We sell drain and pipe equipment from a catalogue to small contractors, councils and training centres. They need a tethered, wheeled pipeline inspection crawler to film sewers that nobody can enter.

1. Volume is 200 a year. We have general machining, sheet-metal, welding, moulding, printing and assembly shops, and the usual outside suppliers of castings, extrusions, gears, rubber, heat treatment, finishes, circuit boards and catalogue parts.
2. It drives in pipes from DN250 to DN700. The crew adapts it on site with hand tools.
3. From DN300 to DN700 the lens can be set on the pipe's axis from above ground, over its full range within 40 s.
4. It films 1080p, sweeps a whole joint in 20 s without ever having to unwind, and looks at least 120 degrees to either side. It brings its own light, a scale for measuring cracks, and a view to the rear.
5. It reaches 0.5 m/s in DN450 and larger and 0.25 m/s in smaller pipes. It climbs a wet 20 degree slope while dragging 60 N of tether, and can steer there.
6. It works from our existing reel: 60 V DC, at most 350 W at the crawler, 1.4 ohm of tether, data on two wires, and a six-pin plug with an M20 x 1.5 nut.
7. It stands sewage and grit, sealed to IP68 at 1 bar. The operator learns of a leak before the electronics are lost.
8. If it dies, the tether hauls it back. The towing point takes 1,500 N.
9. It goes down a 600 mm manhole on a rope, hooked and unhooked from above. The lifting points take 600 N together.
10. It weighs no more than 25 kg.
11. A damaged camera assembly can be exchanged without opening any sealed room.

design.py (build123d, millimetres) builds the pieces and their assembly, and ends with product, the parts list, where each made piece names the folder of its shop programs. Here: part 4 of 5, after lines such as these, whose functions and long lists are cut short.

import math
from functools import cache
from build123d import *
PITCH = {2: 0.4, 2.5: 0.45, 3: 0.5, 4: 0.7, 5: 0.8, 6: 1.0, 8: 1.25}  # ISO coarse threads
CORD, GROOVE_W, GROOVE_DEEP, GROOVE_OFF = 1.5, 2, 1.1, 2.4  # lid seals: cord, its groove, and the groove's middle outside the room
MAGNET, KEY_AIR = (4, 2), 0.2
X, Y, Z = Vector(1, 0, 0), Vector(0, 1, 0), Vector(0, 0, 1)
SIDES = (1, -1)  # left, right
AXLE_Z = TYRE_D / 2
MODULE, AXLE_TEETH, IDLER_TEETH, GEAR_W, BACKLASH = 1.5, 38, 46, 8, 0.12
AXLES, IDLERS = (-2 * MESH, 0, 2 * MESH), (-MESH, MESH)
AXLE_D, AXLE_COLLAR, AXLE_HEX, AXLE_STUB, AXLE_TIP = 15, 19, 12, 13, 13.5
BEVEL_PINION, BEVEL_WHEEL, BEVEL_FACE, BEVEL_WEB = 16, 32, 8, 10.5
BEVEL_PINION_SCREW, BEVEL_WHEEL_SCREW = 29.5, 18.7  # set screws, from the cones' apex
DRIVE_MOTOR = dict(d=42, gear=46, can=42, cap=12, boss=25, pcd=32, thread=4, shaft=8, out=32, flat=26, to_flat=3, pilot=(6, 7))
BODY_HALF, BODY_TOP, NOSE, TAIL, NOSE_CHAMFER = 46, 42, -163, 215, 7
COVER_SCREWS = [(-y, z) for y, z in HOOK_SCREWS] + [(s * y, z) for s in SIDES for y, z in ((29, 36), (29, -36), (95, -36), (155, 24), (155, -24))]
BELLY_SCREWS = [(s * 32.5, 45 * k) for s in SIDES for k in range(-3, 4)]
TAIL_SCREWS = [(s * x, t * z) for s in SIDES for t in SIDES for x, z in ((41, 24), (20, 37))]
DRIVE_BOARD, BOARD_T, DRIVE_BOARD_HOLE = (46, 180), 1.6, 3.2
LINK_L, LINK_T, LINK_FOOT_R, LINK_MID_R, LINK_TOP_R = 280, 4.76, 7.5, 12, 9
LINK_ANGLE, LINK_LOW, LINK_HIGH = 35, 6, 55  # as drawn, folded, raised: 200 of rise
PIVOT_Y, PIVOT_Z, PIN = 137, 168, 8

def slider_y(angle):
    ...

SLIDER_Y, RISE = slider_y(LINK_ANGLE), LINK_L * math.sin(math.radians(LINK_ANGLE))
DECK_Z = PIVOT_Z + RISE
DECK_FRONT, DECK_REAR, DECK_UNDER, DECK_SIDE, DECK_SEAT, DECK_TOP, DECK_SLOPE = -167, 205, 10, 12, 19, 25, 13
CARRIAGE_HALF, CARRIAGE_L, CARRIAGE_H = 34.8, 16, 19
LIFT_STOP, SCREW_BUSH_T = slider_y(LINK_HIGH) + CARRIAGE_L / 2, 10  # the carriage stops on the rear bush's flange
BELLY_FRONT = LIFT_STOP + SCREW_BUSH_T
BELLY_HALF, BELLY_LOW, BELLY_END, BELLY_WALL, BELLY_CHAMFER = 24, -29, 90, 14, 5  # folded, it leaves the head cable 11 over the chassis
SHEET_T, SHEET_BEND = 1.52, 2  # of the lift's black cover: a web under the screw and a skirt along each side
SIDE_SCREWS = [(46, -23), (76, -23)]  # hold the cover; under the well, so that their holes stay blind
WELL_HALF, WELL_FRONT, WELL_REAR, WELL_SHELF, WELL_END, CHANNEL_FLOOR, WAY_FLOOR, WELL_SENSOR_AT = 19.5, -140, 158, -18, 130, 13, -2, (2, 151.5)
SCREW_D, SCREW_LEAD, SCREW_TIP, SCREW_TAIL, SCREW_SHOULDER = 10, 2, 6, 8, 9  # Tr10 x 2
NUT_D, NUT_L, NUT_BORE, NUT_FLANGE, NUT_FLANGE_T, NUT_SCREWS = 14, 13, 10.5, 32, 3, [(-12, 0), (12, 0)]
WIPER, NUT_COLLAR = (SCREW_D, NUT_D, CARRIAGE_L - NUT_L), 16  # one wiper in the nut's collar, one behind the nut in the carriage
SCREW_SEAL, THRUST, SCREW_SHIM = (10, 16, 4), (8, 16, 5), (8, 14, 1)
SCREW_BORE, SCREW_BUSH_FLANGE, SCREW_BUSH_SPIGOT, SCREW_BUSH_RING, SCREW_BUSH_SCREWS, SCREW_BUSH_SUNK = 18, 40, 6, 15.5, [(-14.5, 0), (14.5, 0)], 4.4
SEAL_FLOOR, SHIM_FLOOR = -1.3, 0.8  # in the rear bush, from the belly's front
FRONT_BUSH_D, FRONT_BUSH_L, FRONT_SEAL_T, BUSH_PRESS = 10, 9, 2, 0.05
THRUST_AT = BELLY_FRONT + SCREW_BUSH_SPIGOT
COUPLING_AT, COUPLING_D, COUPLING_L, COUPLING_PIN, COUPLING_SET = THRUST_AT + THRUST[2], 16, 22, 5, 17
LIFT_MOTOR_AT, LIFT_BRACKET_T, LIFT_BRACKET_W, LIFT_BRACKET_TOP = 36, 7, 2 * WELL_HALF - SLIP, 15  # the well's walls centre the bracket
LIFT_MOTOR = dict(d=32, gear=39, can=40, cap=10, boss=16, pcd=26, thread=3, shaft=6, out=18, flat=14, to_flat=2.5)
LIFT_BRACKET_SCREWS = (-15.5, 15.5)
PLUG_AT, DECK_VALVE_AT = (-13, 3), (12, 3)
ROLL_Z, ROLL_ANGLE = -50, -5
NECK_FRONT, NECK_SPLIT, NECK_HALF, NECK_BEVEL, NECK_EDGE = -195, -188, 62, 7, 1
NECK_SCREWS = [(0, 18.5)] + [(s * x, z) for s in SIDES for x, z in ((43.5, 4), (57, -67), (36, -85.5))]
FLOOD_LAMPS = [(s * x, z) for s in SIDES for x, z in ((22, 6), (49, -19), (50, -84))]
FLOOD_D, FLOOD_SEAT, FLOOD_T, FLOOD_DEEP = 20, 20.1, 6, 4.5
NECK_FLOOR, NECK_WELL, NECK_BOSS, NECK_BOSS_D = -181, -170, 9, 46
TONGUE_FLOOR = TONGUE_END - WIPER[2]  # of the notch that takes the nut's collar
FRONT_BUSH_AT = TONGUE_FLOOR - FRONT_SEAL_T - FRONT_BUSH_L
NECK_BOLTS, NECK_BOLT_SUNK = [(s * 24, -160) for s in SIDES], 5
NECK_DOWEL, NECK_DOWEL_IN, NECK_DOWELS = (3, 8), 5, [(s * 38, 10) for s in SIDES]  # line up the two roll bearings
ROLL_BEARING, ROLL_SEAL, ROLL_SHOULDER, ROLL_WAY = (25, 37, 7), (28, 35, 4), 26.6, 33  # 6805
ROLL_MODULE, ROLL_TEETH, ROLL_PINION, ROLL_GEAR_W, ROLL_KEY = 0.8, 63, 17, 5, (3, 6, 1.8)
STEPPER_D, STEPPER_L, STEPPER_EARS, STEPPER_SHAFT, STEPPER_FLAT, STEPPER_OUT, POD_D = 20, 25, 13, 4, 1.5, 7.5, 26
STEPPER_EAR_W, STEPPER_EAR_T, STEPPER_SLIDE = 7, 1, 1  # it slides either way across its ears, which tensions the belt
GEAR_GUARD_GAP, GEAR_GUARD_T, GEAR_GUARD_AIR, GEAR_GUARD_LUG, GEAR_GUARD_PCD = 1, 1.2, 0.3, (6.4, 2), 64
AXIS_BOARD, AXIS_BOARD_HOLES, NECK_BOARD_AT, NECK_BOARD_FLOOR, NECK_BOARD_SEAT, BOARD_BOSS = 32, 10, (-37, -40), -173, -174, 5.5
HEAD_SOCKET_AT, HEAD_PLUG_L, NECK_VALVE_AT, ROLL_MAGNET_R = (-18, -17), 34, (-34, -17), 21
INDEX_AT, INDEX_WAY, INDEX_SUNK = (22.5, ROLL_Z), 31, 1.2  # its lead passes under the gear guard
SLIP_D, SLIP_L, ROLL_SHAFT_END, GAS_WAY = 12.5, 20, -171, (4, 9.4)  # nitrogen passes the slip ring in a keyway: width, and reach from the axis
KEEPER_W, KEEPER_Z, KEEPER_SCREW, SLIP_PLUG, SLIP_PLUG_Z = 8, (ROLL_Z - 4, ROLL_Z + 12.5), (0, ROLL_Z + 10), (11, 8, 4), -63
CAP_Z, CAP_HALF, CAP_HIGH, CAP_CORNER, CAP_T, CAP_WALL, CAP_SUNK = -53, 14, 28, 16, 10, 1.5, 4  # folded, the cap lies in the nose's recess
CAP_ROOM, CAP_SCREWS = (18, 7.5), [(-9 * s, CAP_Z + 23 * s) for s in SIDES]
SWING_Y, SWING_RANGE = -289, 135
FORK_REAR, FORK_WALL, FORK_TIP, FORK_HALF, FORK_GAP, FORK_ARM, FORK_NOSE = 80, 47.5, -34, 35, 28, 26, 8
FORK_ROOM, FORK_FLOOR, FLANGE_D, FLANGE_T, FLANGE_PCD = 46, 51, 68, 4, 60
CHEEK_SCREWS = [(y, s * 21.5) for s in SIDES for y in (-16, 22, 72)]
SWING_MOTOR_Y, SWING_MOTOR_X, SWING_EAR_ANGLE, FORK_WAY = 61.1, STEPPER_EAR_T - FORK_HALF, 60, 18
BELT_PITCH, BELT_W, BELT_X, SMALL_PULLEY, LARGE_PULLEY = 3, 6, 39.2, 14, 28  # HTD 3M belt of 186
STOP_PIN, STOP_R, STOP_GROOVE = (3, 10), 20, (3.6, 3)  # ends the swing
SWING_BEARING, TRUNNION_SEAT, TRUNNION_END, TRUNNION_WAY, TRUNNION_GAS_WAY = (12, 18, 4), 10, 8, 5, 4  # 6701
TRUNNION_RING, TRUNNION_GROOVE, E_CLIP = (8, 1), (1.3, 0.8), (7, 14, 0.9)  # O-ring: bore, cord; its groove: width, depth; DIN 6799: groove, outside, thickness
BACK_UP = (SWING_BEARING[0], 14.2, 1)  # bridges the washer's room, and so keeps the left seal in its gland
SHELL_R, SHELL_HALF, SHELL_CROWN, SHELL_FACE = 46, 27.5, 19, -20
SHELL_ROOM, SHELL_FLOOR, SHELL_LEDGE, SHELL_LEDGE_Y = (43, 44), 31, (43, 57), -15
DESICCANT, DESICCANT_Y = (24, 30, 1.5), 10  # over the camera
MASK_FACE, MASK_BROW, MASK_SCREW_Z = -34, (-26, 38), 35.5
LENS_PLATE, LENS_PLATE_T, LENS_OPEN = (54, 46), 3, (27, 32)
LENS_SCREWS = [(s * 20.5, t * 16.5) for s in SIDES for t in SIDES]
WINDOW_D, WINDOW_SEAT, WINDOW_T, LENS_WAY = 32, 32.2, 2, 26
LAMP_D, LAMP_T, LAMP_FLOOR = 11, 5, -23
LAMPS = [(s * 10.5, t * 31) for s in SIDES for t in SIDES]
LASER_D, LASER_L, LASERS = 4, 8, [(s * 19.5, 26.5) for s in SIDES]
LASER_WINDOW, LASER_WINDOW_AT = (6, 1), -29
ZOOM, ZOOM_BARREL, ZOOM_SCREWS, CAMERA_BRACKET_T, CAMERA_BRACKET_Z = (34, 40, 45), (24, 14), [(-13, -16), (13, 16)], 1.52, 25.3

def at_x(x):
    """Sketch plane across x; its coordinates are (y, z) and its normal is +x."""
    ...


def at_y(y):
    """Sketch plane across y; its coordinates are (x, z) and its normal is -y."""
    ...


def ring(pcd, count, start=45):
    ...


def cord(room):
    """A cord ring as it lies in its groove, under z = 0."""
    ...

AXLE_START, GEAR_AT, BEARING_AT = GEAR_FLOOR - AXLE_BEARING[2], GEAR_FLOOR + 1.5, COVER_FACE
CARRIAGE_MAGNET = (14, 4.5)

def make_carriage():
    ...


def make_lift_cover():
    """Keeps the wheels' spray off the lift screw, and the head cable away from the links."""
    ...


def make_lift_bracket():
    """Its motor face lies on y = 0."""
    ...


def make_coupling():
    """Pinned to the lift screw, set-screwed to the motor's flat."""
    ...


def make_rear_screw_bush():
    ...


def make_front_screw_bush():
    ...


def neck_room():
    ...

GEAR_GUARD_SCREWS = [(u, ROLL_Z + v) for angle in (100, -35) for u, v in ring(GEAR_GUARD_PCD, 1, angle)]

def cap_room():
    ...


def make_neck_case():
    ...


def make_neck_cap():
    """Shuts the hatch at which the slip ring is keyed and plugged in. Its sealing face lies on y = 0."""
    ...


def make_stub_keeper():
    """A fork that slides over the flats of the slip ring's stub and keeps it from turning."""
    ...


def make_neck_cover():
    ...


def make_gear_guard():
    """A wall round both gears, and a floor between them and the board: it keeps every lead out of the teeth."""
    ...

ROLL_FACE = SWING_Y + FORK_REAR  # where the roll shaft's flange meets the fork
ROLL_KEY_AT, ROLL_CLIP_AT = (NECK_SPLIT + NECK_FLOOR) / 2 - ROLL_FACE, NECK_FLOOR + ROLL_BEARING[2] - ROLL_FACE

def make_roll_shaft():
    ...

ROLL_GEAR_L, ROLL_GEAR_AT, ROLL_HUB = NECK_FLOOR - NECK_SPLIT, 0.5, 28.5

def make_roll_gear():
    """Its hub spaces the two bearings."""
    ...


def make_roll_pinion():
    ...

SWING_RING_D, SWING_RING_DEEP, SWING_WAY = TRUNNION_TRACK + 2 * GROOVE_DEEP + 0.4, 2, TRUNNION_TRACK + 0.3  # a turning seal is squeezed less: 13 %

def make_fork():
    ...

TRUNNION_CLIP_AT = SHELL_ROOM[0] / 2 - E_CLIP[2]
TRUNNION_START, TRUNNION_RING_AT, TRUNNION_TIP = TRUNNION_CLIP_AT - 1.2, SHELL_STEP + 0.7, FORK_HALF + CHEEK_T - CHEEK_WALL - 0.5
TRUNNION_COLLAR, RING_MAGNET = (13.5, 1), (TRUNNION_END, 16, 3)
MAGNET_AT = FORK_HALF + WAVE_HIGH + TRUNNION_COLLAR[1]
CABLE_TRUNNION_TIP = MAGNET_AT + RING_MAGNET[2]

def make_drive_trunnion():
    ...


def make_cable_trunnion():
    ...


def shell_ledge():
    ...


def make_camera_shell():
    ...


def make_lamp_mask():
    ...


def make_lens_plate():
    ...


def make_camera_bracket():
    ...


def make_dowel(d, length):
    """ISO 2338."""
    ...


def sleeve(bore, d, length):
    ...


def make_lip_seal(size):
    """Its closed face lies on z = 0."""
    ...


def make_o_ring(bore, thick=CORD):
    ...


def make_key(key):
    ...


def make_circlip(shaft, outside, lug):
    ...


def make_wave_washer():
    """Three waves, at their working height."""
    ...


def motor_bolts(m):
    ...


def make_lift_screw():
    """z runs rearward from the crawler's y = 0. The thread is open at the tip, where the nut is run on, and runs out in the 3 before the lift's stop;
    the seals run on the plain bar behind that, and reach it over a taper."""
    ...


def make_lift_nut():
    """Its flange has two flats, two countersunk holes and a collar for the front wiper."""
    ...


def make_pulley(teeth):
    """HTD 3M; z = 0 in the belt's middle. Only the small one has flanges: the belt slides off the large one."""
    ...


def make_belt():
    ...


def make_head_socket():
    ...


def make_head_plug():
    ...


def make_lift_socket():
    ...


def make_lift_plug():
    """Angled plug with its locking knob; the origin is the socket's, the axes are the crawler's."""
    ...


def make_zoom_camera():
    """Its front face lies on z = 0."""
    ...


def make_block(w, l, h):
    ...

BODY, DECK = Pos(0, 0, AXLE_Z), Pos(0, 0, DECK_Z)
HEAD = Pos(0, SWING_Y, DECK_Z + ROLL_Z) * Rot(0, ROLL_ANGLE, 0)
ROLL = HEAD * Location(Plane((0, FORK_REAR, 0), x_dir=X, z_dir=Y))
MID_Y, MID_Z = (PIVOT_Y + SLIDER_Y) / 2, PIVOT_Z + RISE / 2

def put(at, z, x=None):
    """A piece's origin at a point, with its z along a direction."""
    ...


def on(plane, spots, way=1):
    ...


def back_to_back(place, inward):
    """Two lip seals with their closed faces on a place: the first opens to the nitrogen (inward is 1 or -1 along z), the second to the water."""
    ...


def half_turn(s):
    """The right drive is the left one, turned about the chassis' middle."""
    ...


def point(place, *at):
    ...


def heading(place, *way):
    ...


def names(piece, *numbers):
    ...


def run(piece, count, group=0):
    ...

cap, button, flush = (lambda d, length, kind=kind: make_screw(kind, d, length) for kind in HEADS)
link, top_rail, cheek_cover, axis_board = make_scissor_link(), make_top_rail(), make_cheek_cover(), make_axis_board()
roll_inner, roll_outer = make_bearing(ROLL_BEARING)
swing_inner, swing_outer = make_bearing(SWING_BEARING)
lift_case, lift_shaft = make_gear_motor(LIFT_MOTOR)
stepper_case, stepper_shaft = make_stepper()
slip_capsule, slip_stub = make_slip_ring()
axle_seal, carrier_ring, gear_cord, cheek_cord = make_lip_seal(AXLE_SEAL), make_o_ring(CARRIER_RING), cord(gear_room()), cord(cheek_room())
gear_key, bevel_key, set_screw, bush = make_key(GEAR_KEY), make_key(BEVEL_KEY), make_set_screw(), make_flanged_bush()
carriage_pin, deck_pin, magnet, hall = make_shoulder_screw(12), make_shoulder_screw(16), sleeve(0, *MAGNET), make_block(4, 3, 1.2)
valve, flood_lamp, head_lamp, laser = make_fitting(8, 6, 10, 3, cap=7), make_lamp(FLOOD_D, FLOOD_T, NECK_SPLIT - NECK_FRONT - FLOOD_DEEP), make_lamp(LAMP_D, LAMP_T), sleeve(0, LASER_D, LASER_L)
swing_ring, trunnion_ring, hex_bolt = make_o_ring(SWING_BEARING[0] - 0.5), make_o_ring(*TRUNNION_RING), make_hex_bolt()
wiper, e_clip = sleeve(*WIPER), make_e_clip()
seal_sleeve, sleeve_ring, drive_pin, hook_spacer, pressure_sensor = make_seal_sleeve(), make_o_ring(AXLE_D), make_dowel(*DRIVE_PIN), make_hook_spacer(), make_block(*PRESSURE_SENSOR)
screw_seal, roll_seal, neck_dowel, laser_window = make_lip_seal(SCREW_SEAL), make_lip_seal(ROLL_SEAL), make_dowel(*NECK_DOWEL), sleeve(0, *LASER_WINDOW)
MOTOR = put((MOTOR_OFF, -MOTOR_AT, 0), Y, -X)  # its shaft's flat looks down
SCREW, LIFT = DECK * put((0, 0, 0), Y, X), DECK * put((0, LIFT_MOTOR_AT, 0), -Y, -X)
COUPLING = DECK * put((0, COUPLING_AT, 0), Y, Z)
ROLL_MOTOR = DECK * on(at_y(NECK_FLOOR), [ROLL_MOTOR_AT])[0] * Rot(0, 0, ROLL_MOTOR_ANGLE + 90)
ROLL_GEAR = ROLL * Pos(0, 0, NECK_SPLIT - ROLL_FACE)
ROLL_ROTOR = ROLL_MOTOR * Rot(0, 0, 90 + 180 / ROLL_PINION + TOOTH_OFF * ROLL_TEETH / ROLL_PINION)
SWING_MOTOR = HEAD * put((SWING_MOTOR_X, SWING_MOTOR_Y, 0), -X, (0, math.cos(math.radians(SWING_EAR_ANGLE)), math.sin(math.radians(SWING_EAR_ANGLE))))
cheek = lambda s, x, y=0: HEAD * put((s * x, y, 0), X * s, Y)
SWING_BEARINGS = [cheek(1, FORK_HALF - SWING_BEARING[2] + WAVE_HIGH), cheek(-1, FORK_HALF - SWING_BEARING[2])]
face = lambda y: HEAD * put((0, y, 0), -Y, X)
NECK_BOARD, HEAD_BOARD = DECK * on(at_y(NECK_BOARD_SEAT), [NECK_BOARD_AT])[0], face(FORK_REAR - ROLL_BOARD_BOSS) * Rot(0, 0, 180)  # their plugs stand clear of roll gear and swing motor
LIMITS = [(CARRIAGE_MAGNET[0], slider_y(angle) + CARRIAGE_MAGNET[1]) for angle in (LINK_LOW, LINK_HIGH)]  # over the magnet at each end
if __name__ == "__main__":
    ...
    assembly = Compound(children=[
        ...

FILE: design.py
        DECK * make_lift_cover(),  # Lift cover-1
        *[DECK * p * button(4, 8) for s in SIDES for p in on(at_x(s * (BELLY_HALF + SHEET_T)), SIDE_SCREWS, s)],  # Side screw
        DECK * Pos(0, SLIDER_Y, 0) * make_carriage(),  # Carriage-1
        SCREW * Pos(0, 0, SLIDER_Y - CARRIAGE_L / 2) * make_lift_nut(),  # Lift nut-1
        *[DECK * p * flush(3, 8) for p in on(at_y(SLIDER_Y - CARRIAGE_L / 2 - NUT_FLANGE_T), NUT_SCREWS)],  # Nut screw
        *[SCREW * Pos(0, 0, SLIDER_Y - CARRIAGE_L / 2 + y) * wiper for y in (-NUT_FLANGE_T - WIPER[2], NUT_L)],  # Nut wiper
        SCREW * make_lift_screw(),  # Lift screw-1
        SCREW * Pos(0, 0, FRONT_BUSH_AT) * make_front_screw_bush(),  # Front screw bush-1
        SCREW * Pos(0, 0, TONGUE_FLOOR - FRONT_SEAL_T) * make_lip_seal((SCREW_TIP, FRONT_BUSH_D, FRONT_SEAL_T)),  # Front bush seal-1
        SCREW * Pos(0, 0, BELLY_FRONT) * make_rear_screw_bush(),  # Rear screw bush-1
        SCREW * Pos(0, 0, BELLY_FRONT + SCREW_BUSH_SPIGOT / 2) * make_o_ring(SCREW_BUSH_RING),  # Bush ring-1
        *[DECK * p * cap(4, 14) for p in on(at_y(LIFT_STOP + SCREW_BUSH_SUNK), SCREW_BUSH_SCREWS)],  # Bush screw
        *[p * screw_seal for p in back_to_back(SCREW * Pos(0, 0, BELLY_FRONT + SEAL_FLOOR - SCREW_SEAL[2]), 1)],  # Screw seal
        SCREW * Pos(0, 0, BELLY_FRONT + SHIM_FLOOR - SCREW_SHIM[2]) * sleeve(SCREW_SHIM[0] + 0.1, *SCREW_SHIM[1:]),  # Screw shim-1
        SCREW * Pos(0, 0, THRUST_AT) * sleeve(THRUST[0] + 0.2, THRUST[1], 3.5),  # Thrust bearing seat-1
        SCREW * Pos(0, 0, THRUST_AT + 3.5) * sleeve(THRUST[0], THRUST[1] - 0.2, THRUST[2] - 3.5),  # Thrust bearing washer-1
        COUPLING * make_coupling(),  # Coupling-1
        COUPLING * put((-COUPLING_D / 2, 0, COUPLING_PIN), X) * sleeve(0, 3, COUPLING_D),  # Coupling pin-1
        COUPLING * put((7.5, 0, COUPLING_SET), X) * set_screw,  # Coupling set screw-1
        DECK * Pos(0, LIFT_MOTOR_AT, 0) * make_lift_bracket(),  # Lift bracket-1
        *[DECK * Pos(x, LIFT_MOTOR_AT - LIFT_BRACKET_T / 2, LIFT_BRACKET_TOP) * cap(3, 40) for x in LIFT_BRACKET_SCREWS],  # Lift bracket screw
        LIFT * lift_case,  # Lift motor-1
        LIFT * lift_shaft,  # Lift motor shaft-1
        *[LIFT * Pos(*p, LIFT_BRACKET_T) * cap(3, 12) for p in motor_bolts(LIFT_MOTOR)],  # Lift motor screw
        *[DECK * Pos(*p, CHANNEL_FLOOR) * hall for p in LIMITS],  # Limit switch
        DECK * Pos(*WELL_SENSOR_AT, WAY_FLOOR) * pressure_sensor,  # Pressure sensor-2
        DECK * Pos(0, SLIDER_Y, CARRIAGE_H / 2 - MAGNET[1]) * Pos(*CARRIAGE_MAGNET) * magnet,  # Magnet-1
        DECK * on(at_y(DECK_REAR), [PLUG_AT], -1)[0] * make_lift_socket(),  # Lift socket-1
        DECK * Pos(PLUG_AT[0], DECK_REAR, PLUG_AT[1]) * make_lift_plug(),  # Lift plug-1
        DECK * on(at_y(DECK_REAR), [DECK_VALVE_AT], -1)[0] * valve,  # Fill valve-3
        # ---- neck and roll drive
        DECK * make_neck_case(),  # Neck case-1
        DECK * make_neck_cover(),  # Neck cover-1
        DECK * put((0, NECK_SPLIT, 0), -Y, X) * cord(neck_room()),  # Neck seal-1
        *[DECK * p * cap(3, 10) for p in on(at_y(NECK_FRONT + 3), NECK_SCREWS)],  # Neck screw
        *[DECK * p * neck_dowel for p in on(at_y(NECK_SPLIT + NECK_DOWEL_IN), NECK_DOWELS)],  # Neck dowel
        *[DECK * Pos(*p, DECK_TOP - NECK_BOLT_SUNK) * cap(5, 20) for p in NECK_BOLTS],  # Neck bolt
        *[DECK * p * flood_lamp for p in on(at_y(NECK_FRONT + FLOOD_DEEP), FLOOD_LAMPS)],  # Flood lamp
        DECK * on(at_y(DECK_FRONT), [HEAD_SOCKET_AT], -1)[0] * make_head_socket(),  # Head socket-1
        DECK * on(at_y(DECK_FRONT), [HEAD_SOCKET_AT], -1)[0] * make_head_plug(),  # Head plug-1
        DECK * on(at_y(DECK_FRONT), [NECK_VALVE_AT], -1)[0] * valve,  # Fill valve-4
        NECK_BOARD * axis_board,  # Axis board-1
        HEAD_BOARD * axis_board,  # Axis board-2
        *[b * Pos(0, s * AXIS_BOARD_HOLES, BOARD_T) * cap(2.5, 5) for b in (NECK_BOARD, HEAD_BOARD) for s in SIDES],  # Axis board screw
        *[m * stepper_case for m in (ROLL_MOTOR, SWING_MOTOR)],  # Stepper
        *[m * stepper_shaft for m in (ROLL_ROTOR, SWING_MOTOR)],  # Stepper shaft
        *[m * Pos(s * STEPPER_EARS, 0, STEPPER_EAR_T) * cap(2, 5) for m in (ROLL_MOTOR, SWING_MOTOR) for s in SIDES],  # Stepper screw
        ROLL_ROTOR * Pos(0, 0, NECK_FLOOR - NECK_SPLIT - ROLL_GEAR_AT - ROLL_GEAR_W) * make_roll_pinion(),  # Roll pinion-1
        ROLL * make_roll_shaft(),  # Roll shaft-1
        ROLL_GEAR * make_roll_gear(),  # Roll gear-1
        DECK * make_gear_guard(),  # Gear guard-1
        *[DECK * p * cap(2.5, 6) for p in on(at_y(NECK_FLOOR - GEAR_GUARD_LUG[1]), GEAR_GUARD_SCREWS)],  # Gear guard screw
        ROLL_GEAR * Pos(0, -ROLL_MAGNET_R, ROLL_GEAR_AT + ROLL_GEAR_W - 2) * magnet,  # Magnet-2
        DECK * on(at_y(NECK_FLOOR + INDEX_SUNK), [INDEX_AT])[0] * Rot(0, 0, 90) * hall,  # Index sensor-1
        ROLL * Pos(ROLL_BEARING[0] / 2 - ROLL_KEY[2], 0, ROLL_KEY_AT) * make_key(ROLL_KEY),  # Roll key-1
        *[ROLL_GEAR * Pos(0, 0, z) * roll_inner for z in (-ROLL_BEARING[2], ROLL_GEAR_L)],  # Roll bearing inner
        *[ROLL_GEAR * Pos(0, 0, z) * roll_outer for z in (-ROLL_BEARING[2], ROLL_GEAR_L)],  # Roll bearing outer
        ROLL * Pos(0, 0, ROLL_CLIP_AT) * make_circlip(ROLL_BEARING[0], 28.4, 4),  # Roll circlip-1
        *[p * roll_seal for p in back_to_back(ROLL * Pos(0, 0, NECK_FRONT - NECK_BOSS + ROLL_SEAL[2] - ROLL_FACE), 1)],  # Roll seal
        ROLL * Pos(0, 0, ROLL_SHAFT_END - ROLL_FACE) * slip_capsule,  # Slip ring capsule-1
        DECK * put((0, ROLL_SHAFT_END, ROLL_Z), Y, X) * slip_stub,  # Slip ring stub-1
        DECK * put((0, DECK_FRONT + SHEET_T, 0), -Y, X) * make_stub_keeper(),  # Stub keeper-1
        DECK * on(at_y(DECK_FRONT + SHEET_T), [KEEPER_SCREW], -1)[0] * cap(2, 4),  # Keeper screw-1
        DECK * put((0, DECK_FRONT, SLIP_PLUG_Z), Y, X) * make_block(*SLIP_PLUG),  # Slip ring plug-1
        DECK * Pos(0, DECK_FRONT, 0) * make_neck_cap(),  # Neck cap-1
        DECK * put((0, DECK_FRONT, 0), -Y, X) * cord(cap_room()),  # Neck cap seal-1
        *[DECK * p * cap(3, 12) for p in on(at_y(DECK_FRONT + CAP_T - CAP_SUNK), CAP_SCREWS, -1)],  # Neck cap screw
        # ---- fork and swing drive
        HEAD * make_fork(),  # Fork-1
        ROLL * Pos(0, 0, CORD / 2 - GROOVE_DEEP) * make_o_ring(FORK_ROOM + 2 * GROOVE_OFF - CORD),  # Fork seal-1
        *[ROLL * Pos(*p, FLANGE_T) * hex_bolt for p in ring(FLANGE_PCD, 4)],  # Flange screw
        *[cheek(s, FORK_HALF) * cheek_cover for s in SIDES],  # Cheek cover
        *[cheek(s, FORK_HALF) * cheek_cord for s in SIDES],  # Cheek seal
        *[cheek(s, FORK_HALF + 2) * Pos(*p) * cap(2.5, 6) for s in SIDES for p in CHEEK_SCREWS],  # Cheek screw
        *[p * swing_inner for p in SWING_BEARINGS],  # Swing bearing inner
        *[p * swing_outer for p in SWING_BEARINGS],  # Swing bearing outer
        cheek(1, FORK_HALF - SWING_BEARING[2]) * make_wave_washer(),  # Wave washer-1
        SWING_BEARINGS[0] * Pos(0, 0, -BACK_UP[2]) * sleeve(*BACK_UP),  # Back-up ring-1
        *[cheek(s, FORK_HALF - SWING_BEARING[2] - SWING_RING_DEEP / 2) * swing_ring for s in SIDES],  # Swing seal
        cheek(1, 0) * make_cable_trunnion(),  # Cable trunnion-1
        cheek(1, TRUNNION_START) * sleeve(TRUNNION_WAY - 1, TRUNNION_WAY, CABLE_TRUNNION_TIP - TRUNNION_START),  # Cable bush-1
        *[cheek(s, TRUNNION_RING_AT + TRUNNION_GROOVE[0] / 2) * trunnion_ring for s in SIDES],  # Trunnion seal
        *[cheek(s, TRUNNION_CLIP_AT) * e_clip for s in SIDES],  # Trunnion clip
        cheek(-1, 0) * make_drive_trunnion(),  # Drive trunnion-1
        cheek(1, MAGNET_AT) * sleeve(*RING_MAGNET),  # Ring magnet-1
        cheek(1, FORK_HALF) * Pos(0, 11.5, 0) * hall,  # Angle sensor-1
        cheek(-1, BELT_X) * make_pulley(LARGE_PULLEY),  # Large pulley-1
        SWING_MOTOR * Pos(0, 0, BELT_X + SWING_MOTOR_X) * make_pulley(SMALL_PULLEY),  # Small pulley-1
        cheek(-1, BELT_X) * make_belt(),  # Swing belt-1
        cheek(-1, FORK_HALF - STOP_PIN[1], STOP_R) * make_dowel(*STOP_PIN),  # Stop pin-1
        # ---- camera
        HEAD * make_camera_shell(),  # Camera shell-1
        HEAD * Pos(0, DESICCANT_Y, SHELL_ROOM[1] / 2 - DESICCANT[2]) * make_block(*DESICCANT),  # Desiccant-1
        HEAD * make_lamp_mask(),  # Lamp mask-1
        face(SHELL_FACE) * cord(shell_ledge()),  # Mask seal-1
        *[face(LAMP_FLOOR) * Pos(0, s * MASK_SCREW_Z) * cap(3, 8) for s in SIDES],  # Mask screw
        face(MASK_FACE) * make_lens_plate(),  # Lens plate-1
        *[face(MASK_FACE - LENS_PLATE_T + 1.4) * Pos(*p) * button(2.5, 6) for p in LENS_SCREWS],  # Lens screw
        face(MASK_FACE + WINDOW_T) * sleeve(0, WINDOW_D, WINDOW_T),  # Window-1
        face(MASK_FACE + WINDOW_T + GROOVE_DEEP / 2) * make_o_ring(29),  # Window seal-1
        face(MASK_FACE + WINDOW_T + 0.3) * sleeve(21, LENS_WAY - 0.5, 0.3),  # Window heater-1
        *[face(LAMP_FLOOR) * Pos(*p) * head_lamp for p in LAMPS],  # Head lamp
        *[face(SHELL_FACE - 0.5) * Pos(*p) * laser for p in LASERS],  # Laser
        *[face(LASER_WINDOW_AT) * Pos(*p) * laser_window for p in LASERS],  # Laser window
        face(SHELL_LEDGE_Y) * make_camera_bracket(),  # Camera bracket-1
        face(SHELL_LEDGE_Y) * make_zoom_camera(),  # Zoom camera-1
        *[face(SHELL_LEDGE_Y - CAMERA_BRACKET_T) * Pos(*p) * cap(2, 5) for p in ZOOM_SCREWS],  # Camera screw
        *[face(SHELL_LEDGE_Y - CAMERA_BRACKET_T) * Pos(0, s * CAMERA_BRACKET_Z) * cap(2.5, 6) for s in SIDES],  # Camera bracket screw
    ])

    # ============================================================ the product
    ALU, STAINLESS, GEAR_STEEL = "aluminium 6061-T6", "stainless steel 304", "case-hardening steel 16MnCr5"

    def made(material, finish, *pieces, **more):
        return {name: {"folder": name.lower().replace(" ", "_"), "material": material, "finish": finish, **more} for name in pieces}

    def standard(what, *pieces, finish="stainless steel"):
        return {name: {"bought": what, "finish": finish} for name in pieces}

    def bought(what, material, finish, grams, *pieces, **more):
        return {name: {"bought": what, "material": material, "finish": finish, "grams": grams, **more} for name in pieces}

    def thread(male, d, pitch, start, end):
        return {"male": male, "d": d, "pitch": pitch, "from": list(start), "to": list(end)}

    def stud(d, pitch, long):
        return [thread(True, d, pitch, (0, 0, 0), (0, 0, -long))]

    def motor_threads(m):
        return [thread(False, m["thread"], PITCH[m["thread"]], (*p, 0), (*p, -2 * m["thread"])) for p in motor_bolts(m)]

    def lid_cord(long, name, grams):
        return bought(f"O-ring cord ring {CORD} mm, NBR, {long} long", "rubber NBR", "black rubber", grams, name)

    DRIVE = "brushless planetary gear motor 42 mm, 24 V 110 W, 43:1, 93 rpm, 8.5 N m, Hall sensors, 8 mm D shaft with a 6 mm pilot end"
    LIFTER = "planetary gear motor 32 mm, 24 V 40 W, 130 rpm, 2 N m, encoder"
    STEPPER = "geared stepper motor 20 mm, unipolar, 24 V 4 W, 140:1, 0.25 N m, slip clutch at 0.35 N m, slotted ears"
    LEAD_SCREW = "lead screw Tr10 x 2, stainless, part-threaded, ends machined, with oil-free flange nut of bronze with solid lubricant"
    SLIP_RING = "capsule slip ring 12.5 mm, 8 ways, 2 A, for 100 Mbit Ethernet, a keyed plug 9 x 3 on each lead"
    THRUST_BEARING = "thrust ball bearing F8-16M, 8 x 16 x 5"
    # Every screw goes in with medium threadlocker; the wheel screws, which come out in the field, carry a locking patch.
    # Gears and the room behind each outer seal are greased; the lift screw's thread runs dry, so that it holds no sand.
    # Valves, glands and sockets bring their own O-rings; the stop pin is set in sealant.
    pieces = {
        **made(ALU, "aluminium", "Chassis", "Gear cover", "Belly lid", "Tail plate", "Motor bracket", "Pinion block", "Seal carrier", "Wheel hub", "Hub extension", "Upper housing", "Lift bracket",
               "Neck case", "Neck cover", "Neck cap", "Fork", "Cheek cover", "Camera shell", "Lamp mask"),
        **made(ALU, "black anodised aluminium", "Upper lid", "Lens plate", "Inner rim"),
        **made(ALU, "aluminium", "Outer rim", inside="black paint"),
        **made("aluminium 5052-H32", "aluminium", "Camera bracket", "Stub keeper"),
        **made("aluminium 5052-H32", "black anodised aluminium", "Lift cover"),
        **made(STAINLESS, "stainless steel", "Towing eye", "Hook", "Hook spacer", "Wheel washer", "Guard rod", "Guard plate", "Left base rail", "Right base rail", "Top rail", "Scissor link"),
        **made("stainless steel 303", "stainless steel", "Slider shaft", "Pivot shaft", "Centre pin", "Carriage", "Coupling", "Roll shaft", "Roll gear", "Drive trunnion", "Cable trunnion"),
        **made("stainless steel 420", "stainless steel", "End axle", "Middle axle", "Seal sleeve"),
        **made(GEAR_STEEL, "steel", "Axle gear", "Idler"),
        **made("phosphor bronze", "bronze", "Front screw bush", "Rear screw bush"),
        **made("brass C360", "brass", "Roll pinion"),
        **made("PA12", "white plastic", "Gear guard"),
        **made("rubber NR", "black rubber", "Inner tyre", "Middle tyre"),
        **made("FR4", "green plastic", "Drive board", "Axis board"),
        **standard("ISO4762 M4x12", "Cover screw", "Tail screw", "Bracket screw"), **standard("ISO4762 M4x30", "Hook screw"), **standard("ISO4762 M4x45", "Block screw"), **standard("ISO4762 M5x20", "Neck bolt"),
        **standard("ISO4762 M3x30", "Module screw"), **standard("ISO4762 M3x40", "Lift bracket screw"), **standard("ISO4762 M3x12", "Lift motor screw", "Neck cap screw"), **standard("ISO4762 M4x14", "Bush screw"),
        **standard("ISO4762 M3x10", "Neck screw", "Resistor screw", "Feed-through screw"), **standard("ISO4017 M3x10", "Flange screw"), **standard("ISO4762 M3x8", "Drive board screw", "Mask screw"),
        **standard("ISO4762 M2.5x6", "Cheek screw", "Camera bracket screw", "Gear guard screw"), **standard("ISO4762 M2.5x5", "Axis board screw"), **standard("ISO4762 M2x5", "Stepper screw", "Camera screw"),
        **standard("ISO4762 M6x20", "Rim screw"), **standard("ISO4762 M8x20", "Wheel screw"), **standard("ISO4762 M2x4", "Keeper screw"), **standard("DIN6799 7", "Trunnion clip"),
        **standard("ISO7380 M5x12", "Eye screw", "Guard screw"), **standard("ISO7380 M5x8", "Shaft screw", "Clip screw"), **standard("ISO7380 M4x12", "Drive motor screw"),
        **standard("ISO7380 M4x8", "Top rail screw", "Side screw"), **standard("ISO7380 M3x8", "Carrier screw", "Lid screw"), **standard("ISO7380 M2.5x6", "Lens screw"),
        **standard("ISO10642 M3x10", "Belly screw"), **standard("ISO10642 M3x8", "Nut screw"), **standard("ISO10642 M4x10", "Base rail screw"),
        **standard("ISO4026 M4x5", "Pinion set screw", "Wheel set screw", "Coupling set screw"),
        **standard("ISO2338 10x24", "Idler pin"), **standard("ISO2338 3x16", "Coupling pin"), **standard("MAGNET 4x2", "Magnet"),
        **standard("ISO2338 6x14", "Drive pin"), **standard("ISO2338 3x8", "Neck dowel"), **standard("ISO2338 3x10", "Stop pin"),
        **standard("BEARING 6202", "Wheel bearing inner", "Wheel bearing outer", finish="steel"),
        **standard("BEARING 6002", "Axle bearing inner", "Axle bearing outer", finish="steel"), **standard("BEARING 6805", "Roll bearing inner", "Roll bearing outer", finish="steel"),
        **standard("ORING 39x1.5", "Carrier ring", finish="black rubber"), **standard("ORING 11.5x1.5", "Swing seal", finish="black rubber"), **standard("ORING 29x1.5", "Window seal", finish="black rubber"),
        **standard("ORING 8x1", "Trunnion seal", finish="black rubber"), **standard("ORING 15x1.5", "Sleeve ring", finish="black rubber"), **standard("ORING 15.5x1.5", "Bush ring", finish="black rubber"),
        **standard("ORING 13.5x1.5", "Feed-through ring", finish="black rubber"),
        **bought("wave washer 14.8 x 17.8 x 0.2, free height 1.45, stainless", "stainless spring steel 301", "stainless steel", 0.1, "Wave washer", flexible=True),
        **bought("back-up ring 12 x 14.2 x 1, PTFE", "PTFE", "white plastic", 0.1, "Back-up ring"),
        **bought("ball bearing 6701, 12 x 18 x 4", "steel", "steel", 1.6, "Swing bearing inner", "Swing bearing outer"),
        **bought(THRUST_BEARING, "steel", "steel", 2, "Thrust bearing seat", "Thrust bearing washer"),
        **bought("shim ring 8 x 14 x 1, steel, DIN 988", "steel", "steel", 0.8, "Screw shim"),
        **bought("shoulder screw 8 x 12, M6, ISO 7379, stainless", "stainless steel", "stainless steel", 12, "Carriage pin", threads=stud(6, 1, 11)),
        **bought("shoulder screw 8 x 16, M6, ISO 7379, stainless", "stainless steel", "stainless steel", 14, "Deck pin", threads=stud(6, 1, 11)),
        **bought("parallel key DIN 6885 A 5 x 5 x 14", "steel", "steel", 2.5, "Gear key"), **bought("parallel key DIN 6885 A 5 x 5 x 12", "steel", "steel", 2.1, "Bevel key"),
        **bought("parallel key DIN 6885 A 3 x 3 x 6", "steel", "steel", 0.4, "Roll key"),
        **bought("shaft circlip DIN 471 25 x 1.2", "spring steel", "blackened steel", 1.9, "Roll circlip", flexible=True),
        **bought("shaft circlip DIN 471 8 x 0.8, stainless", "stainless steel", "stainless steel", 0.2, "Centre circlip", flexible=True),
        **bought("sintered bronze bush 10 x 14 x 10, faced to 9.8", "sintered bronze", "bronze", 5, "Idler bush"),
        **bought("wrapped composite bush 6 x 8 x 6, steel with bronze and PTFE", "steel", "steel", 1, "Pilot bush"),
        **bought("flanged plain bush 8 x 10 x 5.5, flange 15, plastic", "acetal", "dark grey plastic", 0.3, "Inner link bush", "Outer link bush", "Rail bush"),
        **bought("flanged plain bush 8 x 10 x 5.5, flange 15, wrapped bronze CuSn8, tinned", "bronze", "steel", 2.2, "Lower slider", "Upper slider"),
        **bought("rotary shaft seal 20 x 30 x 5, pressure type, nbr", "rubber", "black rubber", 4.5, "Axle seal"), **bought("rotary shaft seal 10 x 16 x 4, pressure type, nbr", "rubber", "black rubber", 1, "Screw seal"),
        **bought("rotary shaft seal 28 x 35 x 4, pressure type, nbr", "rubber", "black rubber", 3, "Roll seal"), **bought("rotary shaft seal 6 x 10 x 2, nbr", "rubber", "black rubber", 0.2, "Front bush seal"),
        **bought("thread wiper for Tr10 x 2, 14 x 3, soft polyurethane", "rubber", "black rubber", 0.3, "Nut wiper"),
        **lid_cord(880, "Gear cover seal", 1.9), **lid_cord(696, "Belly seal", 1.5), **lid_cord(253, "Tail seal", 0.6), **lid_cord(679, "Upper lid seal", 1.5), **lid_cord(420, "Neck seal", 0.9),

        **lid_cord(160, "Fork seal", 0.4), **lid_cord(250, "Cheek seal", 0.5), **lid_cord(209, "Mask seal", 0.5), **lid_cord(102, "Neck cap seal", 0.2),
        **bought("block-tread tyre 9 x 3.00-4, solid microcellular, 230 x 76, 80 kg", "rubber", "black rubber", 880, "Tyre"),
        **bought(DRIVE, "steel", "black paint", 730, "Drive motor", threads=motor_threads(DRIVE_MOTOR)), **bought(DRIVE, "steel", "steel", 14, "Drive motor shaft"),
        **bought(LIFTER, "steel", "zinc steel", 330, "Lift motor", threads=motor_threads(LIFT_MOTOR)), **bought(LIFTER, "steel", "steel", 6, "Lift motor shaft"),
        **bought(STEPPER, "steel", "zinc steel", 36, "Stepper"), **bought(STEPPER, "steel", "steel", 1, "Stepper shaft"),
        **bought("bevel gear, module 1.5, 16 teeth, hardened steel", "hardened steel", "steel", 28, "Bevel pinion", threads=[thread(False, 4, 0.7, (0, -9, BEVEL_PINION_SCREW), (0, -3, BEVEL_PINION_SCREW))]),
        **bought("bevel gear, module 1.5, 32 teeth, hardened steel", "hardened steel", "steel", 80, "Bevel wheel", threads=[thread(False, 4, 0.7, (0, -12, BEVEL_WHEEL_SCREW), (0, -AXLE_STUB / 2, BEVEL_WHEEL_SCREW))]),
        **bought(LEAD_SCREW, "stainless steel", "stainless steel", 85, "Lift screw"), **bought(LEAD_SCREW, "bronze", "bronze", 22, "Lift nut"),
        **bought("timing pulley HTD 3M, 28 teeth, for 6 mm belt, no flanges, bore 8", "aluminium", "aluminium", 7, "Large pulley"),
        **bought("timing pulley HTD 3M, 14 teeth, for 6 mm belt, flanged, D bore 4", "aluminium", "aluminium", 2, "Small pulley"),
        **bought("timing belt HTD 3M, 6 wide, endless, 186 long, 62 teeth", "rubber", "black rubber", 3, "Swing belt", flexible=True),
        **bought(SLIP_RING, "plastic", "black plastic", 5.5, "Slip ring capsule"), **bought(SLIP_RING, "plastic", "black plastic", 0.5, "Slip ring stub"),
        **bought("watertight bulkhead connector M20, 6 pins, keyed, 10 A", "stainless steel", "stainless steel", 60, "Tether socket", threads=stud(20, 1.5, 14) + [thread(True, 20, 1.5, (0, 0, 5), (0, 0, 17))]),
        **bought("watertight cable plug, 6 pins, keyed, 10 A, with spring guard", "stainless steel", "stainless steel", 150, "Tether plug", threads=[thread(False, 20, 1.5, (0, 0, 6), (0, 0, 17))]),
        **bought("watertight bulkhead connector M12, 12 pins, keyed, 2 A", "stainless steel", "stainless steel", 14, "Lift socket", threads=stud(12, 1, 9) + [thread(True, 12, 1, (0, 0, 4), (0, 0, 12))]),
        **bought("watertight angled plug, 12 pins, keyed, 2 A, with locking knob", "polyurethane", "black plastic", 55, "Lift plug", threads=[thread(False, 12, 1, (0, 4.5, 0), (0, 12, 0))]),
        **bought("cable gland M12 x 1.5, IP68, nickel-plated brass", "brass", "chrome", 14, "Lift cable gland", threads=stud(12, 1.5, 8)),
        **bought("watertight bulkhead connector M8, 8 pins, keyed, 1.5 A", "stainless steel", "stainless steel", 6, "Head socket", threads=stud(8, 1, 8) + [thread(True, 8, 1, (0, 0, 3), (0, 0, 10))]),
        **bought("watertight moulded plug M8, 8 pins, keyed, 1.5 A", "polyurethane", "black plastic", 7, "Head plug", threads=[thread(False, 8, 1, (0, 0, 3.5), (0, 0, 10))]),
        **bought("P-clip 5 mm, band 12 wide, rubber-lined stainless steel, M5", "stainless steel", "stainless steel", 5, "Cable clip"),
        **bought("brake resistor 12 ohm 100 W, TO-247, insulated", "resin", "black plastic", 6, "Brake resistor"),
        **bought("absolute pressure sensor 4 bar, 5 V, analogue, with leads", "plastic", "black plastic", 1, "Pressure sensor"),
        **bought("potted elbow lead-out M8 x 1, IP68, stainless", "stainless steel", "stainless steel", 9, "Head cable elbow", threads=stud(8, 1, 8)),
        **bought("potted cable feed-through, plug-in 16 mm with two-hole flange, 18 leads, 15 A, keyed plugs to 13 wide on both sides", "stainless steel", "stainless steel", 24, "Bulkhead feed-through"),
        **bought("wire-to-wire plug and socket, 10 ways, keyed, latching, 3 A", "plastic", "black plastic", 3, "Lift line plug"),
        **bought("wire-to-wire socket, 8 ways, keyed, 1 A, on a flat lead", "plastic", "white plastic", 0.4, "Slip ring plug"),
        **bought("desiccant sheet 24 x 30 x 1.5, molecular sieve, self-adhesive", "plastic", "white plastic", 1.2, "Desiccant"),
        **bought("nitrogen fill valve M8 x 1 with sealed cap", "brass", "brass", 8, "Fill valve", threads=stud(8, 1, 6)),
        **bought("sealed rear camera M16 x 1 with LED ring, 24 V 2 W", "stainless steel", "black paint", 35, "Rear camera", threads=stud(16, 1, 22)),
        **bought("DC/DC converter, quarter brick, 36 to 75 V in, 24 V 480 W out, current limited", "aluminium and resin", "black plastic", 85, "Power converter"),
        **bought("two-wire modem with Ethernet switch, RS-485 port and fused 2 A camera outlet, 24 V 3 W", "resin", "dark grey plastic", 30, "Modem"),
        **bought("zoom camera block, 10x, 1080p, Ethernet, 24 V 3 W", "plastic and glass", "black plastic", 90, "Zoom camera", threads=[thread(False, 2, 0.4, (*p, 0), (*p, -5)) for p in ZOOM_SCREWS]),
        **bought("sealed LED flood lamp 20 mm, 24 V 1.5 W", "aluminium and glass", "white plastic", 4, "Flood lamp"),
        **bought("sealed twin LED lamp 11 mm, 24 V 1 W", "aluminium and glass", "white plastic", 1, "Head lamp"),
        **bought("laser diode module 4 x 8, 650 nm, 1 mW, 3 V 20 mA", "brass", "brass", 0.7, "Laser"), **bought("sapphire window 6 x 1", "glass", "clear", 0.1, "Laser window"),
        **bought("insulating bush, PA6 tube 5 x 4", "PA6", "white plastic", 0.15, "Cable bush"),
        **bought("sapphire window 32 x 2", "glass", "clear", 6, "Window"), **bought("foil ring heater 24 V 1 W, self-limiting", "polyimide", "black plastic", 0.1, "Window heater"),
        **bought("Hall sensor 3.3 to 5 V, open drain, with leads", "plastic", "black plastic", 0.1, "Limit switch", "Index sensor"),
        **bought("Hall angle sensor 3.3 V, off-axis, with leads", "plastic", "black plastic", 0.1, "Angle sensor"),
        **bought("ring magnet 16 x 8 x 3, diametric", "neodymium", "chrome", 3, "Ring magnet"),
    }

    bodies, joins, joints, couples, order = {"chassis": []}, [], [], [], []
    LEFT_RIGHT, STATIONS = ("left", "right"), ("front", "middle", "rear")

    def step(copies, way, travel=60, **more):
        return {"put": [copies] if isinstance(copies, str) else copies, "from": [round(v, 5) for v in way], "travel": travel, **more}

    def group(name, *steps):
        return {"group": name, "steps": [{"put": steps[0]}, *steps[1:]]}

    def join(kind, *pairs):
        joins.extend([a, b, kind] for a, b in pairs)

    def hinge(name, base, body, at, axis, **more):
        joints.append({"name": name, "type": "hinge", "on": base, "moves": body, "at": list(at), "axis": list(axis), **more})

    def bearing(kind, *numbers):
        return [f"{kind} bearing {r}-{n}" for n in numbers for r in ("inner", "outer")]

    def axle_joint(side, station):
        return f"{LEFT_RIGHT[side]} drive" if station == 0 else f"{LEFT_RIGHT[side]} {STATIONS[station]} axle"

    # ---- wheel drives: each side's gears, axles, cover and wheels
    wheels_on = []
    order += [{"put": ["Chassis-1"]}, step("Brake resistor-1", -Z, 90), step("Resistor screw-1", -Z, 90),
              group("feed-through", ["Bulkhead feed-through-1"], step("Feed-through ring-1", -Y, 15)), step("@feed-through", Y, 80), step(run("Feed-through screw", 2), Y)]  # its plugs go first, into the empty drive bay
    for i, s in enumerate(SIDES):
        side, n, way = LEFT_RIGHT[i], i + 1, X * s
        order += [step(run("Idler pin", 2, i), way), {"put": [f"Bevel wheel-{n}"], "path": [[-4 * s, 0, 0], [0, 0, -90]]}]
        cover, sleeves = [], []
        for j, y in enumerate(AXLES):
            k, e = 3 * i + j + 1, 2 * i + j // 2 + 1
            shaft, body = f"End axle-{e}" if y else f"Middle axle-{n}", f"{side} {STATIONS[j]} wheel"
            fixings, seals = [f"Wheel washer-{k}", f"Wheel screw-{k}"], run("Axle seal", 2, k - 1)
            rubber = f"Inner tyre-{e}" if y else f"Middle tyre-{n}"
            own = [f"{p}-{e}" for p in ("Hub extension", "Drive pin", "Inner rim", "Outer rim", "Tyre")] + run("Rim screw", 4, e - 1) if y else [f"{p}-{n}" for p in ("Bevel wheel", "Bevel key", "Wheel set screw")]
            bodies[body] = [shaft, rubber, *(f"{p}-{k}" for p in ("Axle gear", "Gear key", "Wheel hub", "Axle bearing inner", "Wheel bearing inner", "Seal sleeve", "Sleeve ring")), *fixings, *own]
            hinge(axle_joint(i, j), "chassis", body, (s * BODY_HALF, y, AXLE_Z), X)
            join("press", (f"Axle bearing inner-{k}", shaft), *((c, f"Seal carrier-{k}") for c in (f"Wheel bearing outer-{k}", *seals)))  # shaft k5, seat N7; the other two rings slide
            join("overmould", (rubber, f"Wheel hub-{k}"))
            order += [group(f"axle {k}", [shaft], step(bearing("Axle", k), -way), step(f"Gear key-{k}", Y * s, 15), *([] if y else [step(f"Bevel key-{n}", Y * s, 15)])),
                      step(f"@axle {k}", way, 110), step(f"Axle gear-{k}", way, 100),
                      group(f"carrier {k}", [f"Seal carrier-{k}"], step(bearing("Wheel", k), -way), step(seals[0], way), step(seals[1], way), step(f"Carrier ring-{k}", -way, 20))]
            cover += [step(f"@carrier {k}", way), step(run("Carrier screw", 4, k - 1), way)]
            sleeves += [group(f"sleeve {k}", [f"Seal sleeve-{k}"], step(f"Sleeve ring-{k}", way, 15)), step(f"@sleeve {k}", way)]
            wheels_on += [group(f"small wheel {k}", [f"Wheel hub-{k}"], step(rubber, way, 30)), step(f"@small wheel {k}", way)]
            if y:
                join("press", (f"Drive pin-{e}", f"Hub extension-{e}"))
                wheels_on += [group(f"wheel {e}", [f"Hub extension-{e}"], step(f"Drive pin-{e}", -way), step(f"Inner rim-{e}", way, 80), step(f"Tyre-{e}", way, 90), step(f"Outer rim-{e}", way), step(run("Rim screw", 4, e - 1), way)), step(f"@wheel {e}", way)]
            wheels_on += [step(c, way, 110) for c in fixings]
        for j, y in enumerate(IDLERS):
            k, body = 2 * i + j + 1, f"{side} {STATIONS[2 * j]} idler"
            bodies[body] = [f"Idler-{k}", f"Idler bush-{k}"]
            hinge(body, "chassis", body, (s * GEAR_AT, y, AXLE_Z), X)
            join("press", (f"Idler bush-{k}", f"Idler-{k}"), (f"Idler pin-{k}", "Chassis-1"))
            couples += [{"follows": body, "drive": axle_joint(i, j), "ratio": -AXLE_TEETH / IDLER_TEETH, "between": [f"Idler-{k}", f"Axle gear-{3 * i + j + 1}"]},
                        {"follows": axle_joint(i, j + 1), "drive": body, "ratio": -IDLER_TEETH / AXLE_TEETH, "between": [f"Axle gear-{3 * i + j + 2}", f"Idler-{k}"]}]
            order += [group(f"idler {k}", [f"Idler-{k}"], step(f"Idler bush-{k}", way)), step(f"@idler {k}", way)]
        order += [step(f"Wheel set screw-{n}", -Z), step(f"Gear cover seal-{n}", way, 90), group(f"cover {n}", [f"Gear cover-{n}"], *cover), step(f"@cover {n}", way, 90),
                  step(run("Cover screw", len(COVER_SCREWS), i), way), *sleeves, step(f"Hook spacer-{n}", way, 80), step(f"Hook-{n}", way, 80), step(run("Hook screw", 2, i), way, 80)]
    join("press", *((c, "Pinion block-1") for c in run("Pilot bush", 2)))
    order += [group("pinion block", ["Pinion block-1"], step("Pilot bush-1", -Y), step("Pilot bush-2", Y)), step("@pinion block", -Z, 90), step(run("Block screw", 2), -Z, 90)]
    for i, s in enumerate(SIDES):
        n, body = i + 1, f"{LEFT_RIGHT[i]} motor"
        bodies[body] = [f"{p}-{n}" for p in ("Drive motor shaft", "Bevel pinion", "Pinion set screw")]
        hinge(body, "chassis", body, point(half_turn(s) * MOTOR, 0, 0, 0), Y * -s)
        couples.append({"follows": body, "drive": axle_joint(i, 1), "ratio": -s * BEVEL_WHEEL / BEVEL_PINION, "between": [f"Bevel pinion-{n}", f"Bevel wheel-{n}"]})
        order += [group(f"motor {n}", [f"Motor bracket-{n}"], step([f"Drive motor-{n}", f"Drive motor shaft-{n}"], Y * -s), step(run("Drive motor screw", 4, i), Y * s), step(f"Bevel pinion-{n}", Y * s), step(f"Pinion set screw-{n}", -Z)),
                  {"put": [f"@motor {n}"], "path": [[0, -6.5 * s, 0], [0, 0, -90]]}, step(run("Bracket screw", 2, i), -Z, 90)]

    # ---- electrics, lids and guard
    order += [step("Drive board-1", -Z), step(run("Drive board screw", 4), -Z), step("Belly seal-1", -Z), step("Belly lid-1", -Z), step(run("Belly screw", len(BELLY_SCREWS)), -Z),
              step("Power converter-1", Y), step("Modem-1", Y), step(run("Module screw", 2), Y), step(["Pressure sensor-1", "Lift line plug-1"], Y),
              step(["Head cable elbow-1", "Fill valve-1", "Cable clip-1"], Z), step("Clip screw-1", Z), step("Tail seal-1", Y),
              group("tail", ["Tail plate-1"], *(step(c, Y) for c in ("Tether socket-1", "Rear camera-1", "Lift cable gland-1", "Fill valve-2"))), step("@tail", Y), step(run("Tail screw", len(TAIL_SCREWS)), Y),
              step("Towing eye-1", -Z), step(run("Eye screw", 2), -Z), group("guard", ["Guard rod-1"], step(run("Guard plate", 2), Y)), step("@guard", -Y), step(run("Guard screw", 4), -Y)]
    join("weld", *(("Guard rod-1", p) for p in run("Guard plate", 2)))  # TIG fillet, in a jig that has the nose's sockets
    join("glue", ("Pressure sensor-1", "Chassis-1"), ("Lift line plug-1", "Chassis-1"))

    # ---- lift
    bodies["outer links"] = ["Pivot shaft-1", *run("Scissor link", 2, 1), *run("Outer link bush", 2), *run("Centre pin", 2), *run("Centre circlip", 2), *run("Shaft screw", 2, 1)]
    bodies["inner links"] = ["Slider shaft-1", *run("Scissor link", 2), *run("Inner link bush", 4), *run("Lower slider", 2), *run("Shaft screw", 2)]
    bodies["carriage"] = ["Carriage-1", "Lift nut-1", *run("Nut wiper", 2), *run("Nut screw", 2), "Magnet-1", *run("Carriage pin", 2), *run("Upper slider", 2)]
    bodies["lift screw"] = ["Lift screw-1", "Coupling-1", "Coupling pin-1", "Coupling set screw-1", "Lift motor shaft-1", "Thrust bearing washer-1"]
    bodies["deck"] = ["Upper housing-1", "Upper lid-1", "Upper lid seal-1", *run("Lid screw", 8), *run("Top rail", 2), *run("Top rail screw", 6), *run("Side screw", 4), *run("Deck pin", 2), "Front screw bush-1", "Rear screw bush-1",
                      "Bush ring-1", *run("Bush screw", 2), *run("Screw seal", 2), "Screw shim-1", "Pressure sensor-2", "Gear guard-1", *run("Gear guard screw", 2), *run("Neck dowel", 2),
                      "Thrust bearing seat-1", "Lift bracket-1", *run("Lift bracket screw", 2), "Lift motor-1", *run("Lift motor screw", 4), *run("Limit switch", 2), "Lift socket-1", "Lift plug-1",
                      "Fill valve-3", "Fill valve-4", "Neck case-1", "Neck cover-1", "Neck seal-1", *run("Neck screw", len(NECK_SCREWS)), *run("Neck bolt", 2), *run("Flood lamp", 6), "Head socket-1", "Head plug-1",
                      "Axis board-1", *run("Axis board screw", 2), "Stepper-1", *run("Stepper screw", 2), "Index sensor-1", *run("Roll bearing outer", 2), *run("Roll seal", 2), "Slip ring stub-1",
                      "Lift cover-1", "Front bush seal-1", "Stub keeper-1", "Keeper screw-1", "Slip ring plug-1", "Neck cap-1", "Neck cap seal-1", *run("Neck cap screw", 2)]
    LIFT_RANGE = [slider_y(LINK_LOW) - SLIDER_Y, slider_y(LINK_HIGH) - SLIDER_Y]
    hinge("lower pivot", "chassis", "outer links", (0, PIVOT_Y, PIVOT_Z), -X)
    hinge("centre pivot", "outer links", "inner links", (0, MID_Y, MID_Z), X)
    hinge("upper pivot", "inner links", "deck", (0, PIVOT_Y, DECK_Z), -X)
    joints.append({"name": "lift", "type": "slide", "on": "deck", "moves": "carriage", "at": [0, SLIDER_Y, DECK_Z], "axis": [0, 1, 0], "range": LIFT_RANGE})
    hinge("lift screw", "deck", "lift screw", (0, BELLY_FRONT, DECK_Z), Y)
    couples.append({"follows": "lift screw", "drive": "lift", "ratio": -360 / SCREW_LEAD, "between": ["Lift screw-1", "Lift nut-1"], "unit": True})
    join("press", ("Coupling pin-1", "Coupling-1"), ("Front screw bush-1", "Neck case-1"), ("Front bush seal-1", "Neck case-1"), *((c, "Rear screw bush-1") for c in run("Screw seal", 2)),
         ("Nut wiper-1", "Lift nut-1"), ("Nut wiper-2", "Carriage-1"))
    join("glue", ("Magnet-1", "Carriage-1"), *((c, "Upper housing-1") for c in ("Pressure sensor-2", *run("Limit switch", 2))))
    inner, outer, legs, pins = [], [], [], []
    for i, s in enumerate(SIDES):
        n, way, rail = i + 1, X * s, f"{LEFT_RIGHT[i].title()} base rail-1"
        inside, outside = names("Scissor link", n, n + 2)
        join("press", (inside, "Slider shaft-1"), (outside, "Pivot shaft-1"), (f"Centre pin-{n}", outside), (f"Outer link bush-{n}", outside),
             *((c, inside) for c in run("Inner link bush", 2, i)), (f"Rail bush-{n}", rail))
        inner += [step(inside, way), step(run("Inner link bush", 2, i), way)]
        outer += [step(outside, way), step(f"Outer link bush-{n}", -way, 15)]
        legs += [step(f"Centre pin-{n}", way), step(f"Centre circlip-{n}", -way, 10), group(f"rail {n}", [rail], step(f"Rail bush-{n}", -way, 30)), step(f"@rail {n}", way),
                 step(f"Lower slider-{n}", way), step(names("Shaft screw", n, n + 2), way)]
        pins += [step(f"Upper slider-{n}", way), step([f"Carriage pin-{n}", f"Deck pin-{n}"], way)]
    order += [group("inner links", ["Slider shaft-1"], *inner), group("scissor", ["Pivot shaft-1"], *outer, step("@inner links", Vector(0, SLIDER_Y - PIVOT_Y, -RISE).normalized(), LINK_L), *legs), step("@scissor", Z), step(run("Base rail screw", 8), Z, 200),
              group("lift motor", ["Lift bracket-1"], step(["Lift motor-1", "Lift motor shaft-1"], Y), step(run("Lift motor screw", 4), -Y)),
              group("lift screw", ["Rear screw bush-1"], *(step(c, -Y) for c in ("Screw shim-1", *run("Screw seal", 2))), step("Bush ring-1", Y, 15), step("Lift screw-1", -Y),
                    step(["Thrust bearing seat-1", "Thrust bearing washer-1"], Y), step("Coupling-1", Y), step("Coupling pin-1", Z)),
              group("carriage", ["Carriage-1"], step("Lift nut-1", -Y), step(run("Nut screw", 2), -Y), step("Nut wiper-1", -Y), step("Nut wiper-2", Y), step("Magnet-1", Z)),
              group("deck", ["Upper housing-1"], step("@lift motor", Z), step(run("Lift bracket screw", 2), Z), step("@lift screw", -Y, 200), step(run("Bush screw", 2), -Y, 170), step("Coupling set screw-1", Z),
                    step("@carriage", -Y, 100), step(["Pressure sensor-2", *run("Limit switch", 2)], Z), step(["Lift socket-1", "Fill valve-3"], Y), step("Upper lid seal-1", Z), step("Upper lid-1", Z), step(run("Lid screw", 8), Z), step("Lift cover-1", -Z),
                    *(c for i, s in enumerate(SIDES) for c in (step(f"Top rail-{i + 1}", X * s), step(run("Top rail screw", 3, i)[1:] + run("Side screw", 2, i), X * s)))),
              step("@deck", Z, 90), *pins]

    # ---- head and neck
    bodies["fork"] = ["Fork-1", "Fork seal-1", "Roll shaft-1", *run("Flange screw", 4), "Roll gear-1", "Magnet-2", "Roll key-1", *run("Roll bearing inner", 2), "Roll circlip-1", "Slip ring capsule-1",
                      *run("Cheek cover", 2), *run("Cheek seal", 2), *run("Cheek screw", 12), *run("Swing bearing outer", 2), *run("Swing seal", 2), "Angle sensor-1", "Swing belt-1", "Stop pin-1", "Wave washer-1",
                      "Axis board-2", *run("Axis board screw", 2, 1), "Stepper-2", *run("Stepper screw", 2, 1)]
    bodies["camera"] = ["Camera shell-1", "Lamp mask-1", "Mask seal-1", *run("Mask screw", 2), "Lens plate-1", *run("Lens screw", 4), "Window-1", "Window seal-1", "Window heater-1", *run("Head lamp", 4), *run("Laser", 2), *run("Laser window", 2),
                        "Camera bracket-1", "Zoom camera-1", *run("Camera screw", 2), *run("Camera bracket screw", 2), "Cable trunnion-1", "Cable bush-1", "Drive trunnion-1", *run("Trunnion seal", 2), *run("Swing bearing inner", 2), "Ring magnet-1", "Large pulley-1",
                        *run("Trunnion clip", 2), "Back-up ring-1", "Desiccant-1"]
    bodies["roll motor"], bodies["swing motor"] = ["Stepper shaft-1", "Roll pinion-1"], ["Stepper shaft-2", "Small pulley-1"]
    across, up = Vector(*heading(HEAD, 1, 0, 0)), Vector(*heading(HEAD, 0, 0, 1))
    hinge("head roll", "deck", "fork", (0, NECK_SPLIT, DECK_Z + ROLL_Z), Y)
    hinge("roll motor", "deck", "roll motor", point(ROLL_MOTOR, 0, 0, 0), Y)
    hinge("head swing", "fork", "camera", point(HEAD, 0, 0, 0), across, range=[-SWING_RANGE, SWING_RANGE])
    hinge("swing motor", "fork", "swing motor", point(SWING_MOTOR, 0, 0, 0), across)
    couples += [{"follows": "roll motor", "drive": "head roll", "ratio": -ROLL_TEETH / ROLL_PINION, "between": ["Roll pinion-1", "Roll gear-1"]},
                {"follows": "swing motor", "drive": "head swing", "between": ["Small pulley-1", "Large pulley-1"], "belt": "Swing belt-1"}]
    join("press", ("Roll pinion-1", "Stepper shaft-1"), ("Small pulley-1", "Stepper shaft-2"), ("Large pulley-1", "Drive trunnion-1"),
         ("Swing bearing inner-1", "Cable trunnion-1"), ("Swing bearing inner-2", "Drive trunnion-1"),
         ("Stop pin-1", "Fork-1"), *((c, "Roll shaft-1") for c in run("Roll bearing inner", 2)), *((c, "Neck case-1") for c in run("Neck dowel", 2)),
         *((c, "Neck cover-1") for c in ("Roll bearing outer-1", *run("Roll seal", 2))))
